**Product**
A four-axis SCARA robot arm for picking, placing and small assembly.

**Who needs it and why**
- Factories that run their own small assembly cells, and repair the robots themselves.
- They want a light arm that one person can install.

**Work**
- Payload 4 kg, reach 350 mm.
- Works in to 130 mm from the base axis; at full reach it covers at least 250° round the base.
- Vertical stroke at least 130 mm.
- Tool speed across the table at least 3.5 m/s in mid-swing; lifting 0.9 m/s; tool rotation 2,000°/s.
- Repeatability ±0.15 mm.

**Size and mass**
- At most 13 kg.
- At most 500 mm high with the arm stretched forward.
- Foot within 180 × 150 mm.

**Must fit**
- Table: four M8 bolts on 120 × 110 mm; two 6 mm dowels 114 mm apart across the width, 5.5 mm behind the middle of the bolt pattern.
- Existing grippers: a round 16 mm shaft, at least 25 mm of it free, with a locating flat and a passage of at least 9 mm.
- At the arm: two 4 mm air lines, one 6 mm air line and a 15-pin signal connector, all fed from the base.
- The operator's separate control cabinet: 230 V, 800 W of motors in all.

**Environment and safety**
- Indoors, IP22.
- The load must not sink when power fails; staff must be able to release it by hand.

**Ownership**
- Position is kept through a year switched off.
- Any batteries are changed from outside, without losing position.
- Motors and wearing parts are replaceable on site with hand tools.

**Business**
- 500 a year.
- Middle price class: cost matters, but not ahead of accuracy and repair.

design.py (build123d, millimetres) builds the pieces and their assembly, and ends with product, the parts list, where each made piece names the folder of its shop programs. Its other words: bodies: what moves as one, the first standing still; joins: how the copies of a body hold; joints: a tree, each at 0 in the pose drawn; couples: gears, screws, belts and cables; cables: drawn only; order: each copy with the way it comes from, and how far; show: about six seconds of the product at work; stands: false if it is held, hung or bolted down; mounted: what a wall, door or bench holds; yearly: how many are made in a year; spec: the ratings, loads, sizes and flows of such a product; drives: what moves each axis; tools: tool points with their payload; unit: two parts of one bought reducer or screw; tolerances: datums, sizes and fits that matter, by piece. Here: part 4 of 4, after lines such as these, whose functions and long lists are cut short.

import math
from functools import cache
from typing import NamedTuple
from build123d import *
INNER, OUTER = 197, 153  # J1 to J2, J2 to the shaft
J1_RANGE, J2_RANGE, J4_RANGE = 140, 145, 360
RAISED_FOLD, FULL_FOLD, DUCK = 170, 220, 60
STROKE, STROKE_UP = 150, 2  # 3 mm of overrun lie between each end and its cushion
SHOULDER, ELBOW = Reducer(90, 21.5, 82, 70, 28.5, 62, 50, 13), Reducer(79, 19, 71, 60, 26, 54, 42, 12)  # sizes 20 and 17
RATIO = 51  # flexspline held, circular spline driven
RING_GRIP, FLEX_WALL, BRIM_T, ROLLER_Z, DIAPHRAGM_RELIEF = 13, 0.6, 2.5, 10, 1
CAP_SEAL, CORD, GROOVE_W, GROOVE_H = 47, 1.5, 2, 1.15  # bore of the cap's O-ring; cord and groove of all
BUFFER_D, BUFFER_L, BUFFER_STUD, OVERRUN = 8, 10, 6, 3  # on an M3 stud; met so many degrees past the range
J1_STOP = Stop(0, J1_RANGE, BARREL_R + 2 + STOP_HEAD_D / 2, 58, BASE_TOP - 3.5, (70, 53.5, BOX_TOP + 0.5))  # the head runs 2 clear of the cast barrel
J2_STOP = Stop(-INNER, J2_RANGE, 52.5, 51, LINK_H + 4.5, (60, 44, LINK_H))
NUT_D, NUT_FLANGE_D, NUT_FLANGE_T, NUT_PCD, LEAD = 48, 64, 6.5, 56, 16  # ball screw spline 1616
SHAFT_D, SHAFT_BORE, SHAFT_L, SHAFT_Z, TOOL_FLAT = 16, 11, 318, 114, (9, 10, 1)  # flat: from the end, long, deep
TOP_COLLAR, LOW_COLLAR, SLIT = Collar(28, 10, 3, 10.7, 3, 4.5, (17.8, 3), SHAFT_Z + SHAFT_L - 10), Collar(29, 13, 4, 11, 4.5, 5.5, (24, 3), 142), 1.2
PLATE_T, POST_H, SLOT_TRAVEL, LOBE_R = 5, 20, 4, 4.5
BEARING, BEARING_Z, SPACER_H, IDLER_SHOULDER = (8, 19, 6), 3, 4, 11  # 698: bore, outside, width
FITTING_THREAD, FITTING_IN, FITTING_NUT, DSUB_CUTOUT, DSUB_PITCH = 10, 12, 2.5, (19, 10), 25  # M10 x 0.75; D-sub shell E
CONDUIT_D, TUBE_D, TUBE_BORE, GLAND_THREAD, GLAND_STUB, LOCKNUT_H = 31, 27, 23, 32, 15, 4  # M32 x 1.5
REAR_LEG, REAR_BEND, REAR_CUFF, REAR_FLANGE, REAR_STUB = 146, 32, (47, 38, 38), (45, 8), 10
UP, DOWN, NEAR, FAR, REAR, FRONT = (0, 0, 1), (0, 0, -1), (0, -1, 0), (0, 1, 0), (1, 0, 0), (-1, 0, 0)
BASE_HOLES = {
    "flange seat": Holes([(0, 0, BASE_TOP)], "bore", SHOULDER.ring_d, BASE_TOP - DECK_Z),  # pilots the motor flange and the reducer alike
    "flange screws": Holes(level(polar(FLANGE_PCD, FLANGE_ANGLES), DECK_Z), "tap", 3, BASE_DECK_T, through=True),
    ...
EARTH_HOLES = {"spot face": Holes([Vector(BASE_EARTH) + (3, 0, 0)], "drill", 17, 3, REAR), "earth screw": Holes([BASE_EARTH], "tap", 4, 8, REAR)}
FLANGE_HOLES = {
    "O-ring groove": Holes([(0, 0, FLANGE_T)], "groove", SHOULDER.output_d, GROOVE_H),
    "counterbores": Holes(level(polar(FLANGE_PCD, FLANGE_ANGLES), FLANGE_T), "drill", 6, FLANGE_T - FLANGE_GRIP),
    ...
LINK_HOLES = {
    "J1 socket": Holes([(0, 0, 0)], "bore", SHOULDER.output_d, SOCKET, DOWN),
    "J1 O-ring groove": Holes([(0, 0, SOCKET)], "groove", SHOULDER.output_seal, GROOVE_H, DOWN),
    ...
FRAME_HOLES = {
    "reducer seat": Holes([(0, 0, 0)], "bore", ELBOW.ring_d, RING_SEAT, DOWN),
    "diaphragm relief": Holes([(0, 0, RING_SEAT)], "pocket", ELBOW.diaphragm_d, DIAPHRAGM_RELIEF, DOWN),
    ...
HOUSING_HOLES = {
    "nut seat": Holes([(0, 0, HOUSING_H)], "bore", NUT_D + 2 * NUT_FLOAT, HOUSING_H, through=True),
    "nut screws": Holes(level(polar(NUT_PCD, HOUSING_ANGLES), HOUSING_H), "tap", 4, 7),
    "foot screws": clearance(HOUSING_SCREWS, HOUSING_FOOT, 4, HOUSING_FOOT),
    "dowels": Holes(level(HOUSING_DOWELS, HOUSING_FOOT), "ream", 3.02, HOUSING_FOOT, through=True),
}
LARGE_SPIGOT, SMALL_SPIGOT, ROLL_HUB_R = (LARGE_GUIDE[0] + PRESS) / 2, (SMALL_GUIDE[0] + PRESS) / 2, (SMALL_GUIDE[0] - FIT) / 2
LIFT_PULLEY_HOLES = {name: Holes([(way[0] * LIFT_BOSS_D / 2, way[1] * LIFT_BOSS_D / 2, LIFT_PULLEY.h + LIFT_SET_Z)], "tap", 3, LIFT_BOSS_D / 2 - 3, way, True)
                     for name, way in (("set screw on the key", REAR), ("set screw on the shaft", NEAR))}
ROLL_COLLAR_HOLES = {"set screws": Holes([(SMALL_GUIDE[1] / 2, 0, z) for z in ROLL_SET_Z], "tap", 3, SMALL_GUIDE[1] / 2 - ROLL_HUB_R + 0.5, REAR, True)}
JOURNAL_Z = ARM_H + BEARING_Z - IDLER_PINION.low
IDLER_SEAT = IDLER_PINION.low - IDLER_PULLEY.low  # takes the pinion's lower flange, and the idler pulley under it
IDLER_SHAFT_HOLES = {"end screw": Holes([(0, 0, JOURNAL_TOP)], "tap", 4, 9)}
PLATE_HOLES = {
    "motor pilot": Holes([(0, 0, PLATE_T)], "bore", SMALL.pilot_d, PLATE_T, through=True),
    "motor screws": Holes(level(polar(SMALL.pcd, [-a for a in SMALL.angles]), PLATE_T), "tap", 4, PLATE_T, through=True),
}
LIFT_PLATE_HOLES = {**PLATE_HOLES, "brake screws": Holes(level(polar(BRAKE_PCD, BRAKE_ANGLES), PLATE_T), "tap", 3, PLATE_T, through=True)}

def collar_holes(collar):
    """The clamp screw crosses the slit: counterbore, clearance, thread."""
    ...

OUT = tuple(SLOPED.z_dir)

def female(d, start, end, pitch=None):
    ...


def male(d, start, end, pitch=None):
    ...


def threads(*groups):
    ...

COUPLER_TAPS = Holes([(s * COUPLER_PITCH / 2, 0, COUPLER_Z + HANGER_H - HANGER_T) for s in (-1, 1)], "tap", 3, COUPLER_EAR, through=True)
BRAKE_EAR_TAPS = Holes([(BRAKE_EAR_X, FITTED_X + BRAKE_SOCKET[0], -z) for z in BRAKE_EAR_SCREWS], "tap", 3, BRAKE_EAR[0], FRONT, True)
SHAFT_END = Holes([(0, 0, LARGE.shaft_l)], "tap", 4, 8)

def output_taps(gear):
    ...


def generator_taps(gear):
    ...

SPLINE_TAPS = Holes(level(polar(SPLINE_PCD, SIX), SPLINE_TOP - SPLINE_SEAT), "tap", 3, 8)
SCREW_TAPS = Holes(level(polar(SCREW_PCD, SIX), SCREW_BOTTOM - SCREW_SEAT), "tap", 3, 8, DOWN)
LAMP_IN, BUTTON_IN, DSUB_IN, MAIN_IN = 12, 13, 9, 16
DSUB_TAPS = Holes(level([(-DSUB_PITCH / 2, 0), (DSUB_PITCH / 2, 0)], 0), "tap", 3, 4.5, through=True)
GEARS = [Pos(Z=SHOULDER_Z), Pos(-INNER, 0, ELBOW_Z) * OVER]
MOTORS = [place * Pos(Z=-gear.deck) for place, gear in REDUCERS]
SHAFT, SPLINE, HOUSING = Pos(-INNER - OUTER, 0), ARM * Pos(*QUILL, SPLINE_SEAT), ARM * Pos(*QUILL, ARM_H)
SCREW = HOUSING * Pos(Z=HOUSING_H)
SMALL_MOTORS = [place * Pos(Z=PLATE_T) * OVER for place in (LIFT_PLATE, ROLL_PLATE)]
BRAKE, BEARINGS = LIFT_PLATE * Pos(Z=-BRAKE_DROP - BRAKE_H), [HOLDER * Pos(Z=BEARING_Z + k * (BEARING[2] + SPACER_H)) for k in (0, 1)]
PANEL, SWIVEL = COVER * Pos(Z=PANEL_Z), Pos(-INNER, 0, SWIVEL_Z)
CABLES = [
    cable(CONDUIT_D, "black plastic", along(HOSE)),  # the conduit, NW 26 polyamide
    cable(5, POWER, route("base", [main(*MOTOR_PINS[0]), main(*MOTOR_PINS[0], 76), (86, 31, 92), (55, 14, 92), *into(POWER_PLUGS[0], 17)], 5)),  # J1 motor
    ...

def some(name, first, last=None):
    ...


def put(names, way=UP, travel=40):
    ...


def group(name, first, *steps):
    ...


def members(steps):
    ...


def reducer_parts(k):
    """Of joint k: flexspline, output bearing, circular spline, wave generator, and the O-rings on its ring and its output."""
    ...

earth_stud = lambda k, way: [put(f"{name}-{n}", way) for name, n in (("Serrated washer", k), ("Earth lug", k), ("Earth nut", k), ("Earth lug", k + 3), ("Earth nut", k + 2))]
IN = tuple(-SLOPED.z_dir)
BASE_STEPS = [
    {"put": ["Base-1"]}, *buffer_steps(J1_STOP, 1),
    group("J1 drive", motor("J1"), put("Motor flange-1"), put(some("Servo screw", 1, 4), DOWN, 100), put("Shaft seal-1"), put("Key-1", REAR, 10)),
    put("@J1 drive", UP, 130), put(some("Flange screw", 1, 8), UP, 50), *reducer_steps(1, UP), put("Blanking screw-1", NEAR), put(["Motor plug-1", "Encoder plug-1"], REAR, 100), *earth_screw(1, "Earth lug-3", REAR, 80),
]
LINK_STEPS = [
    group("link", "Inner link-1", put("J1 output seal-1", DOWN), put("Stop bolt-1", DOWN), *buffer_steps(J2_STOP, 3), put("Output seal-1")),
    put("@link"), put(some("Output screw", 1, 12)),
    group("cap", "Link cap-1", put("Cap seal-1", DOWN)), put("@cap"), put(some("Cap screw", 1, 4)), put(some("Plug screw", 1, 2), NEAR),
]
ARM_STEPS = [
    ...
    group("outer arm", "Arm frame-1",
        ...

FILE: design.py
          group("far bracket", "Conduit bracket-1", put(some("Standoff", 5, 6), DOWN), put("Brake socket-1", NEAR), put(some("Socket screw", 5, 6), FAR)),
          group("near bracket", "Conduit bracket-2", put(some("Standoff", 7, 8), DOWN), put(some("Short standoff", 1, 2), NEAR), put("Hold-up board-1", FAR), put(some("Board screw", 5, 6), FAR)),
          put("@far bracket", UP, 150), put("@near bracket", UP, 150), put(some("Bracket screw", 1, 4), UP, 150),
          {"put": ["Brake plug-2"], "path": [[0, 0, -8], [0, 40, 0]]}, {"put": some("Cable tie", 1, 2), "in_place": "tied"}),
    put("@outer arm"), put(some("Output screw", 13, 24), DOWN, 50), put("Link cover-1", DOWN), put(some("Cap screw", 5, 8), DOWN),
    group("cover", "Arm cover-1", put(some("Insert", 1, 4), OUT), put(some("Insert", 5, 6))), put("@cover", UP, 220), put(some("Cover screw", 1, 4), UP, 150),
    # The collar is slid past the groove, and drawn back over the ring
    put("Top collar-1"), put("Snap ring-1"), put("Top collar screw-1", NEAR),
    group("user panel", "User panel-1",
          put("Earth stud-2", OUT), *earth_stud(2, IN), put([*some("Small air fitting", 3, 4), "Large air fitting-2", "Lamp-1", "Brake button-1"], OUT), put(some("Panel nut", 4, 8), IN),
          put("User connector-2", IN), put(some("Jack post", 3, 4), OUT), put("Panel gasket-1", DOWN),
          group("hanger", "Harness hanger-1", put("Clip standoff-1", FAR), *[{"put": [f"{name} socket-1"], "path": [[0, 0, 9], [0, -50, 0]]} for name in ("Power", "Signal")], put(some("Socket screw", 1, 4), DOWN)),
          put("@hanger", DOWN), put("Locknut-2", NEAR, 50), put("Gland seal-1"), put("Swivel ring-1"), put(["Swivel socket-1", "Top elbow-1"]), put("Harness clip-1", NEAR), put("Clip screw-1", NEAR),
          # The arm's own leads come up through the roof, and are plugged in while the panel is held above it; for service the same two plugs free the cover
          put(["Power plug-1", "Signal plug-1"], DOWN, 20)),
    put("@user panel", UP, 90), put(some("Panel bracket screw", 1, 4), UP, 15), put(some("Panel screw", 1, 4), OUT, 15), put(some("Panel screw", 5, 6), UP, 15),
]
CLOSING_STEPS = [
    group("floor", "Bottom plate-1", put(some("Standoff", 1, 4), DOWN), put("Junction board-1"), put(some("Board screw", 1, 4))),
    put("@floor", DOWN), put(some("Bottom screw", 1, 4), DOWN),
    group("rear panel", "Rear panel-1",
          put(some("Clinch nut", 1, 4), FRONT), put(["Earth stud-1", *some("Block stud", 1, 2)], REAR), *earth_stud(1, FRONT), put("Main connector-1", REAR), put(some("Connector screw", 1, 4), REAR),
          put([*some("Small air fitting", 1, 2), "Large air fitting-1"], REAR), put(some("Panel nut", 1, 3), FRONT), put("User connector-1", FRONT), put(some("Jack post", 1, 2), REAR),
          put("Rear elbow-1", REAR), put("Locknut-1", FRONT), put("Earth block-1", FRONT), put(some("Block nut", 1, 2), FRONT)),
    # Its leads are plugged into the J1 motor and the board through the rear opening while it stands back
    put("@rear panel", REAR, 80), put(some("Rear panel screw", 1, 8), REAR),
    group("battery", "Side plate-1", put(some("Holder stud", 1, 2), NEAR), put("Cell holder-1", FAR), put(some("Holder nut", 1, 2), FAR), *[put(name, FAR) for name in some("Cell", 1, 4)]),
    put("@battery", NEAR), put(some("Side plate screw", 1, 4), NEAR),
]

rotor = lambda k: [f"J{k} rotor-1", f"Key-{k}", reducer_parts(k)[3], f"Generator washer-{k}", f"Rotor screw-{k}", *some("Generator screw", 2 * k - 1, 2 * k)]
TURNING = {
    "link": [*members(LINK_STEPS), "J1 circular spline-1", "Circular spline-1", *some("Output screw", 13, 24), "Link cover-1", *some("Cap screw", 5, 8)],
    "J1 rotor": rotor(1),
    "J2 rotor": rotor(2),
    "spline nut": ["Spline nut-1", "Spline pulley-1", *some("Pulley screw", 1, 6)],
    "shaft": ["Spline shaft-1", "Top collar-1", "Top collar screw-1", "Snap ring-1", "Lower collar-1", "Lower collar screw-1", "Collar cushion-1"],
    "screw nut": ["Screw nut-1", "Screw pulley-1", *some("Pulley screw", 7, 12)],
    "J3 rotor": ["Wrist rotor-1", "Lift pulley-1", *some("Large flange", 1, 2), "Lift key-1", *some("Lift set screw", 1, 2), "Brake disc-1"],
    "idler": ["Idler shaft-1", "Idler pulley-1", *some("Small flange", 2, 3), *some("Bearing inner ring", 1, 2), "Idler spacer-1", "Idler washer-1", "Idler screw-1"],
    "J4 rotor": ["J4 rotor-1", "Roll pulley-1", "Small flange-1", "Roll collar-1", *some("Roll set screw", 1, 2)],
    "swivel": ["Top elbow-1"],
}


def hinge(name, on_body, moves, place, **more):
    return {"name": name, "type": "hinge", "on": on_body, "moves": moves, "at": list(place.position), "axis": list(UP), **more}


def pose(j1, j2, j3, j4, seconds):
    assert abs(j1 + j2) <= (FULL_FOLD if j3 <= STROKE_UP - DUCK else RAISED_FOLD)
    return {"move": {"J1": j1, "J2": j2, "J3": j3, "J4": j4, "swivel": -j2}, "seconds": seconds}


# ================================================================ parts list
def made(folder, material, finish, *holes):
    listed = threads(*[h for table in holes for h in table.values()])
    return {"folder": folder, "material": material, "finish": finish, **({"threads": listed} if listed else {})}


def bought(name, finish, material, grams, tapped=None, **more):
    return {"bought": name, "finish": finish, "material": material, "grams": grams, **({"threads": tapped} if tapped else {}), **more}


CAST, BAR, LIGHT_SHEET, MOULDED, WHITE = "aluminium A356", "aluminium 6061-T6", "aluminium 5052-H32", "PC-ABS V0", "white paint"
SHEET, PLATE, SHAFTING, TURNING_STEEL, STAINLESS = "steel DC01", "mild steel S235", "steel C45", "free-cutting steel 11SMnPb30", "stainless steel 303"
J1_SERVO, J2_SERVO, WRIST_SERVO, J4_SERVO = (f"AC servo motor 230 V {size}, with 23-bit absolute encoder" for size in (
    "400 W, 60 mm flange", "200 W, 60 mm flange, sealed shaft", "100 W, 40 mm flange, keyed shaft", "100 W, 40 mm flange, 24 V holding brake of 0.32 N m"))
J1_REDUCER, REDUCER = (f"strain wave reducer {size}, 50:1, with Oldham coupling and crossed roller bearing" for size in ("size 20, high torque", "size 17"))
SCREW_SPLINE, RUBBER = "rotary ball screw spline 1616, hollow, 318 long", "rubber NBR"
BRAKE_UNIT, SWIVEL_UNIT = "spring-applied brake 24 V 7 W, 0.32 N m, with flying lead", "swivel elbow M32 x 1.5 for conduit NW 26"
fine = lambda depth: [male(FITTING_THREAD, (0, 0, 0), (0, 0, -depth), 0.75)]
FASTENERS = {  # screws in the drives, collars and stops go in with threadlocker
    "ISO4762 M3x8": ["Generator screw", "Bracket screw"], "ISO4762 M3x10": ["Top collar screw", "Pulley screw"], "ISO4762 M3x16": ["Flange screw"], "ISO4762 M3x20": ["Ring screw", "Output screw"],
    "ISO4762 M3x30": ["Brake screw"], "ISO4762 M4x8": ["Earth screw", "Nut cover screw", "Clip screw"], "ISO4762 M4x10": ["Rotor screw", "Idler screw", "Wrist motor screw", "Lower collar screw"],
    "ISO4762 M4x12": ["Nut screw", "Housing screw", "Tension screw"], "ISO4762 M4x14": ["Servo screw"], "ISO4762 M8x12": ["Stop bolt"],
    "ISO7380 M3x6": ["Board screw", "Side plate screw", "Panel screw", "Panel bracket screw", "Socket screw"], "ISO7380 M3x8": ["Rear panel screw", "Cover screw", "Connector screw"], "ISO7380 M4x8": ["Bottom screw"],
    "ISO10642 M3x10": ["Cap screw"], "ISO10642 M4x5": ["Blanking screw"], "ISO10642 M4x8": ["Plug screw"], "ISO4026 M3x6": ["Lift set screw", "Roll set screw"], "ISO4032 M3": ["Block nut"], "ISO4032 M4": ["Earth nut"],
    "ISO7089 M4": ["Tension washer"], "ISO2338 3x10": ["Dowel"], "STANDOFF M3x6": ["Short standoff"], "STANDOFF M3x8": ["Standoff"], "STANDOFF M4x10": ["Clip standoff"],
    "STUD M3x6": ["Holder stud"], "STUD M3x8": ["Block stud"], "STUD M4x12": ["Earth stud"], "CLINCH M3": ["Clinch nut"],
    "INSERT M3x4": ["Insert"], "BEARING 698": ["Bearing inner ring", "Bearing outer ring"],
    **{f"ORING {bore}x{CORD}": [name] for name, bore in (("J1 ring seal", SHOULDER.output_d), ("J1 output seal", SHOULDER.output_seal), ("Ring seal", ELBOW.output_d), ("Output seal", ELBOW.output_seal),
                                                         ("Cap seal", CAP_SEAL), ("Gland seal", GLAND_THREAD))},
}
OUTSIDE = ("Panel screw", "Panel bracket screw", "Cover screw", "Cap screw", "Rear panel screw", "Bottom screw", "Connector screw")
FINISHES = {**dict.fromkeys(OUTSIDE, "stainless steel"), "Plug screw": "steel", "Blanking screw": "steel", "Side plate screw": "steel", "Holder stud": WHITE}

product = {
    "name": "Four-axis SCARA robot, 350 mm reach, 4 kg",
    "yearly": 500,
    "pieces": {
        "Base": made("base", CAST, WHITE, BASE_HOLES, EARTH_HOLES, J1_STOP.taps()),
        "Bottom plate": made("bottom_plate", SHEET, "zinc steel"),
        "Rear panel": made("rear_panel", SHEET, "light grey paint"),
        "Side plate": made("side_plate", LIGHT_SHEET, WHITE),
        "Junction board": made("junction_board", "FR4", "green plastic"),
        "Motor flange": made("motor_flange", BAR, "aluminium", FLANGE_HOLES),
        "Generator washer": made("generator_washer", PLATE, "blackened steel"),
        "Inner link": made("inner_link", CAST, WHITE, LINK_HOLES, J2_STOP.taps()),
        "Link cap": made("link_cap", BAR, WHITE),
        "Link cover": made("link_cover", LIGHT_SHEET, WHITE),
        "Arm frame": made("arm_frame", CAST, "#2b7fc9 paint", FRAME_HOLES),
        "Nut housing": made("nut_housing", BAR, "aluminium", HOUSING_HOLES),
        "Nut cover": made("nut_cover", BAR, "aluminium"),
        "Spline pulley": made("spline_pulley", BAR, "aluminium"),
        "Screw pulley": made("screw_pulley", BAR, "aluminium"),
        "Idler pulley": made("idler_pulley", BAR, "aluminium"),
        "Lift pulley": made("lift_pulley", SHAFTING, "blackened steel", LIFT_PULLEY_HOLES),
        "Roll pulley": made("roll_pulley", SHAFTING, "blackened steel"),
        "Roll collar": made("roll_collar", TURNING_STEEL, "blackened steel", ROLL_COLLAR_HOLES),
        "Idler shaft": made("idler_shaft", SHAFTING, "blackened steel", IDLER_SHAFT_HOLES),
        "Large flange": made("large_flange", TURNING_STEEL, "blackened steel"),
        "Small flange": made("small_flange", TURNING_STEEL, "blackened steel"),
        "Idler spacer": made("idler_spacer", TURNING_STEEL, "blackened steel"),
        "Idler holder": made("idler_holder", BAR, "aluminium"),
        "Lift plate": made("lift_plate", PLATE, "zinc steel", LIFT_PLATE_HOLES),
        "Roll plate": made("roll_plate", PLATE, "zinc steel", PLATE_HOLES),
        "Top collar": made("top_collar", STAINLESS, "stainless steel", collar_holes(TOP_COLLAR)),
        "Lower collar": made("lower_collar", STAINLESS, "stainless steel", collar_holes(LOW_COLLAR)),
        "Stop cushion": made("stop_cushion", RUBBER, "black rubber"),
        "Conduit bracket": made("conduit_bracket", SHEET, "zinc steel"),
        "Harness hanger": made("harness_hanger", SHEET, "zinc steel"),
        "Hold-up board": made("hold_up_board", "FR4", "green plastic"),
        "Arm cover": made("arm_cover", MOULDED, "white plastic"),
        "User panel": made("user_panel", SHEET, WHITE),
        "Swivel ring": made("swivel_ring", BAR, WHITE),
        "J1 motor": bought(J1_SERVO, "black paint", "steel", 930),
        "J1 rotor": bought(J1_SERVO, "steel", "steel", 270, threads(SHAFT_END)),
        "J1 encoder": bought(J1_SERVO, "black plastic", "PBT", 50),
        "J2 motor": bought(J2_SERVO, "black paint", "steel", 610),
        "J2 rotor": bought(J2_SERVO, "steel", "steel", 190, threads(SHAFT_END)),
        "J2 encoder": bought(J2_SERVO, "black plastic", "PBT", 50),
        "Wrist motor": bought(WRIST_SERVO, "black paint", "steel", 300),
        "Wrist rotor": bought(WRIST_SERVO, "steel", "steel", 70),
        "Wrist encoder": bought(WRIST_SERVO, "black plastic", "PBT", 30),
        "J4 motor": bought(J4_SERVO, "black paint", "steel", 470),
        "J4 rotor": bought(J4_SERVO, "steel", "steel", 90),
        "J4 encoder": bought(J4_SERVO, "black plastic", "PBT", 30),
        "Motor plug": bought("latching servo power plug, 4 contacts, 250 V 9 A", "orange plastic", "PBT", 4),
        "Encoder plug": bought("latching encoder plug, 6 contacts and screen, 30 V 1 A", "light grey plastic", "PBT", 3),
        "Brake plug": bought("latching brake plug, 2 contacts, 30 V 3 A", "red plastic", "PBT", 3),
        "Power socket": bought("harness socket, 16 contacts with leading earth, 250 V 5 A", "orange plastic", "PBT", 8, threads(COUPLER_TAPS)),
        "Power plug": bought("latching harness plug, 16 contacts, 250 V 5 A", "orange plastic", "PBT", 6),
        "Signal socket": bought("harness socket, 26 contacts, 30 V 2 A", "light grey plastic", "PBT", 8, threads(COUPLER_TAPS)),
        "Signal plug": bought("latching harness plug, 26 contacts, 30 V 2 A", "light grey plastic", "PBT", 6),
        "Brake socket": bought("brake socket with fixing ear, 2 contacts, 30 V 3 A", "red plastic", "PBT", 3, threads(BRAKE_EAR_TAPS)),
        "Harness clip": bought("rubber-lined P-clip DIN 3016, 18 x 12", "zinc steel", "steel", 8),
        "Cable tie": bought("cable tie 2.5 x 100", "black plastic", "PA6", 0.3, flexible=True),
        "Key": bought("parallel key DIN 6885 A 5 x 5 x 12", "steel", "steel", 2),
        "Lift key": bought("parallel key DIN 6885 A 3 x 3 x 16", "steel", "steel", 1),
        "J1 flexspline": bought(J1_REDUCER, "steel", "steel", 95),
        "J1 output bearing": bought(J1_REDUCER, "dark grey paint", "steel", 320),
        "J1 circular spline": bought(J1_REDUCER, "steel", "steel", 300, threads(output_taps(SHOULDER))),
        "J1 wave generator": bought(J1_REDUCER, "steel", "steel", 125, threads(generator_taps(SHOULDER))),
        "Flexspline": bought(REDUCER, "steel", "steel", 80),
        "Output bearing": bought(REDUCER, "dark grey paint", "steel", 240),
        "Circular spline": bought(REDUCER, "steel", "steel", 220, threads(output_taps(ELBOW))),
        "Wave generator": bought(REDUCER, "steel", "steel", 85, threads(generator_taps(ELBOW))),
        "Shaft seal": bought("radial shaft seal 14 x 24 x 6", "black rubber", "rubber NBR", 4),
        "Stop buffer": bought("urethane bumper 8 x 10, 95 Shore A, with M3 stud", "white plastic", "rubber", 1, [male(3, (0, 0, 0), (0, 0, -BUFFER_STUD))]),
        "Snap ring": bought("round wire snap ring DIN 7993 A 16", "steel", "spring steel", 1, flexible=True),
        "Collar cushion": bought("urethane washer 16.5 x 24 x 4.5, 90 Shore A", "light grey rubber", "rubber", 1),
        "Felt wiper": bought("oiled felt wiper ring 13.8 x 22 x 3", "light grey felt", "felt", 0.3),
        "Panel gasket": bought("self-adhesive closed-cell EPDM foam strip 3 x 1.5", "light grey rubber", "foam", 1),
        "Brake spacer": bought("spacer tube 3.2 x 6 x 20", "zinc steel", "steel", 3),
        "Spline shaft": bought(SCREW_SPLINE, "chrome", "steel", 255),
        "Spline nut": bought(SCREW_SPLINE, "steel", "steel", 250, threads(SPLINE_TAPS)),
        "Spline nut bearing": bought(SCREW_SPLINE, "steel", "steel", 170),
        "Screw nut": bought(SCREW_SPLINE, "steel", "steel", 180, threads(SCREW_TAPS)),
        "Screw nut bearing": bought(SCREW_SPLINE, "steel", "steel", 200),
        "Brake": bought(BRAKE_UNIT, "zinc steel", "steel", 115),
        "Brake disc": bought(BRAKE_UNIT, "brown plastic", "friction lining", 5),
        "Lift belt": bought("toothed belt 276-3GT-10", "black rubber", "rubber CR", 7),
        "First roll belt": bought("toothed belt 183-3GT-10", "black rubber", "rubber CR", 5),
        "Second roll belt": bought("toothed belt 246-3GT-15", "black rubber", "rubber CR", 9),
        "Post": bought("hexagon spacer M4 x 20, male and female", "zinc steel", "steel", 6, [male(4, (0, 0, 0), (0, 0, -7)), female(4, (0, 0, POST_H), (0, 0, POST_H - 9))]),
        "Idler washer": bought("spacer washer 4.2 x 10 x 2, hardened", "zinc steel", "steel", 1),
        "Serrated washer": bought("serrated lock washer DIN 6798 A 4.3", "zinc steel", "spring steel", 0.2),
        "Circlip": bought("circlip DIN 472 19 x 1", "blackened steel", "spring steel", 1, flexible=True),
        "Swivel socket": bought(SWIVEL_UNIT, "black plastic", "PA6", 22, [male(GLAND_THREAD, (0, 0, 0), (0, 0, -GLAND_STUB), 1.5)]),
        "Top elbow": bought(SWIVEL_UNIT, "black plastic", "PA6", 42),
        "Rear elbow": bought("flanged elbow M32 x 1.5 for conduit NW 26, with strain relief", "black plastic", "PA6", 52, [male(GLAND_THREAD, (0, 0, 0), (0, 0, -REAR_STUB), 1.5)]),

        "Locknut": bought("locknut M32 x 1.5", "nickel", "brass", 11, [female(GLAND_THREAD, (0, 0, LOCKNUT_H), (0, 0, 0), 1.5)]),
        "Small air fitting": bought("bulkhead push-in union for 4 mm tube, 10 bar", "black plastic", "brass", 9, fine(FITTING_IN)),
        "Large air fitting": bought("bulkhead push-in union for 6 mm tube, 10 bar", "black plastic", "brass", 8, fine(FITTING_IN)),
        "Panel nut": bought("panel nut M10 x 0.75", "nickel", "brass", 1, [female(FITTING_THREAD, (0, 0, FITTING_NUT), (0, 0, 0), 0.75)]),
        "Lamp": bought("panel indicator M10 x 0.75, green LED 24 V 20 mA", "#7ac143 plastic", "PC", 4, fine(LAMP_IN)),
        "Brake button": bought("push button 24 V 1 A, momentary", "black plastic", "PA6", 5, fine(BUTTON_IN)),
        "User connector": bought("sealed D-sub socket, 15 contacts, 50 V 1 A", "zinc steel", "steel", 9, threads(DSUB_TAPS)),
        "Jack post": bought("D-sub jack post M3", "nickel", "brass", 1, [male(3, (0, 0, 0), (0, 0, -5.5))]),
        "Main connector": bought("circular flange connector with hybrid insert: 12 power contacts 250 V 10 A and leading earth, barrier, 17 signal contacts", "black plastic", "zinc", 75),
        "Earth block": bought("earth terminal block, 12 push-in ways on one bar, 0.25 to 2.5 mm2, with fixing flange", "green plastic", "PA6", 10),
        "Earth lug": bought("ring terminal M4, 1.5 mm2", "tin", "copper", 1),
        "Frame lug": bought("ring terminal M4, 1.5 mm2, bent 90 degrees", "tin", "copper", 1),
        "Holder nut": bought("hexagon nut M3, nylon", "white plastic", "PA6", 0.1, [female(3, (0, 0, 2.4), (0, 0, 0))]),
        "Cell holder": bought("clip holder for four AA cells, with lead and plug", "black plastic", "PP", 14),
        "Cell": bought("primary lithium cell ER14505 AA 3.6 V 2.4 Ah", "purple plastic", "steel", 18),
        **{name: {"bought": size, **({"finish": FINISHES[name]} if name in FINISHES else {})} for size, names in FASTENERS.items() for name in names},
    },
    "bodies": {"base": ["Base-1"], "arm": [name for name in members(ARM_STEPS) if not any(name in body for body in TURNING.values())], **TURNING},
    "joins": [
        *[[name, "Bottom plate-1", "press"] for name in some("Standoff", 1, 4)], *[[name, "Side plate-1", "press"] for name in some("Holder stud", 1, 2)],
        *[[name, "Rear panel-1", "press"] for name in ["Earth stud-1", *some("Block stud", 1, 2), *some("Clinch nut", 1, 4)]], ["Earth stud-2", "User panel-1", "press"], ["Panel gasket-1", "User panel-1", "glue"],
        *[[name, f"Conduit bracket-{k}", "press"] for k in (1, 2) for name in some("Standoff", 2 * k + 3, 2 * k + 4)], *[[name, "Arm cover-1", "press"] for name in some("Insert", 1, 6)],
        *[[name, "Cell holder-1", "clamp"] for name in some("Cell", 1, 4)], *[[name, "Arm frame-1", "press"] for name in some("Dowel", 1, 2)],
        *[[name, f"{host}-1", "snap"] for name, host in zip(some("Motor plug", 1, 4), ("J1 motor", "J2 motor", "Wrist motor", "J4 motor"))],
        *[[name, f"{host}-1", "snap"] for name, host in zip(some("Encoder plug", 1, 4) + some("Brake plug", 1, 2), ("J1 encoder", "J2 motor", "Wrist motor", "J4 motor", "J4 motor", "Brake socket"))],
        ["Power plug-1", "Power socket-1", "snap"], ["Signal plug-1", "Signal socket-1", "snap"], ["Clip standoff-1", "Harness hanger-1", "press"],
        *[[name, "Conduit bracket-2", "press"] for name in some("Short standoff", 1, 2)], *[[f"Cable tie-{k}", f"Conduit bracket-{k}", "tie"] for k in (1, 2)],
        # The flanges and the idler pulley are pressed on with retaining compound
        *[[name, host, "press"] for name, host in zip(some("Small flange", 1, 3) + some("Large flange", 1, 2), ["Roll pulley-1", "Idler shaft-1", "Idler shaft-1", "Lift pulley-1", "Lift pulley-1"])],
        *[[name, "Idler holder-1", "press"] for name in some("Bearing outer ring", 1, 2)],
        ["Shaft seal-1", "Motor flange-1", "press"], ["Idler pulley-1", "Idler shaft-1", "press"], ["Circlip-1", "Idler holder-1", "snap"],
        ["Top collar-1", "Spline shaft-1", "clamp"], ["Lower collar-1", "Spline shaft-1", "clamp"], ["Snap ring-1", "Spline shaft-1", "snap"],
        ["Collar cushion-1", "Lower collar-1", "press"], ["Stop cushion-1", "Screw nut bearing-1", "press"], ["Felt wiper-1", "Stop cushion-1", "press"],
    ],
    "joints": [
        hinge("J1", "base", "link", GEARS[0] * Pos(Z=ROLLER_Z), range=[-J1_RANGE, J1_RANGE]),
        hinge("J2", "link", "arm", GEARS[1] * Pos(Z=ROLLER_Z), range=[-J2_RANGE, J2_RANGE]),  # and no further than the fold that J1 and J3 allow
        hinge("J4", "arm", "spline nut", SPLINE, range=[-J4_RANGE, J4_RANGE]),
        {**hinge("J3", "spline nut", "shaft", SPLINE, range=[STROKE_UP - STROKE, STROKE_UP]), "type": "slide"},
        hinge("J1 rotor", "base", "J1 rotor", MOTORS[0]),
        hinge("J2 rotor", "arm", "J2 rotor", MOTORS[1]),
        hinge("screw nut", "arm", "screw nut", SCREW),
        hinge("J3 rotor", "arm", "J3 rotor", SMALL_MOTORS[0]),
        hinge("idler", "arm", "idler", BEARINGS[0]),
        hinge("J4 rotor", "arm", "J4 rotor", SMALL_MOTORS[1]),
        hinge("swivel", "arm", "swivel", SWIVEL * Pos(Z=15)),  # the conduit turns it, and keeps it within the range of J2
    ],
    "couples": [
        {"follows": "J1 rotor", "drive": "J1", "ratio": RATIO, "between": ["J1 wave generator-1", "J1 circular spline-1"], "unit": True},
        {"follows": "J2 rotor", "drive": "J2", "ratio": -RATIO, "between": ["Wave generator-1", "Circular spline-1"], "unit": True},
        {"follows": "screw nut", "drive": "J3", "ratio": -360 / LEAD, "between": ["Screw nut-1", "Spline shaft-1"], "unit": True},  # it also turns with J4, one to one
        {"follows": "J3 rotor", "drive": "screw nut", "between": ["Lift pulley-1", "Screw pulley-1"], "belt": "Lift belt-1"},
        {"follows": "idler", "drive": "J4", "between": ["Idler shaft-1", "Spline pulley-1"], "belt": "Second roll belt-1"},
        {"follows": "J4 rotor", "drive": "idler", "between": ["Roll pulley-1", "Idler pulley-1"], "belt": "First roll belt-1"},
    ],
    "drives": [
        {"joint": "J1", "by": ["J1 motor-1", "J1 rotor-1"], "rated": 33, "peak": 73, "speed": 415},  # the reducer's limits; 1.27 N m x 51 at 70% is 45
        {"joint": "J2", "by": ["J2 motor-1", "J2 rotor-1"], "rated": 16, "peak": 34, "speed": 659},
        {"joint": "J3", "by": ["Wrist motor-1", "Wrist rotor-1"], "rated": 150, "peak": 450, "speed": 1020, "brake": True, "with": "J4"},  # 0.32 N m x 1.5 on a lead of 16, at 80%
        {"joint": "J4", "by": ["J4 motor-1", "J4 rotor-1"], "rated": 3, "peak": 5, "speed": 2400, "brake": True},  # 0.32 N m x 10, and the controller's limit; its brake keeps the loaded shaft from screwing itself down
    ],
    # The idler's journal turns in its bearings' inner rings, and its seat drives the pressed pulley
    "tolerances": {"Idler shaft": {"features": [{"at": [BEARING[0] / 2, 0, JOURNAL_Z + BEARING[2] / 2], "size": "js6", "ra": 0.8}, {"at": [SMALL_SPIGOT, 0, -IDLER_SEAT / 2], "size": "js6", "ra": 0.8}]}},
    "tools": [{"on": "Spline shaft-1", "at": [-INNER - OUTER, 0, SHAFT_Z], "payload_kg": 4}],
    "cables": CABLES,
    "order": BASE_STEPS + LINK_STEPS + ARM_STEPS + CLOSING_STEPS,
    "show": [pose(-45, -70, 0, 0, 1), pose(-45, -70, -100, 0, 0.6), pose(-45, -70, 0, 0, 0.6), pose(60, 85, 0, 180, 1.4), pose(60, 85, -100, 360, 0.9), pose(60, 85, 0, 360, 0.6), pose(0, 0, 0, 0, 1.1)],
    "stands": False,
    "mounted": ["Base-1"],
    # Drips: the user panel has a gasket, and the turret a lip and a felt wiper that stand above its gutter and weep hole
    "spec": {"grams": 11400, "volts": 230, "watts": 800, "ip": 22, "loads": [{"on": "Spline shaft-1", "newtons": 40, "way": list(DOWN), "at": [-INNER - OUTER, 0, SHAFT_Z]}]},
}
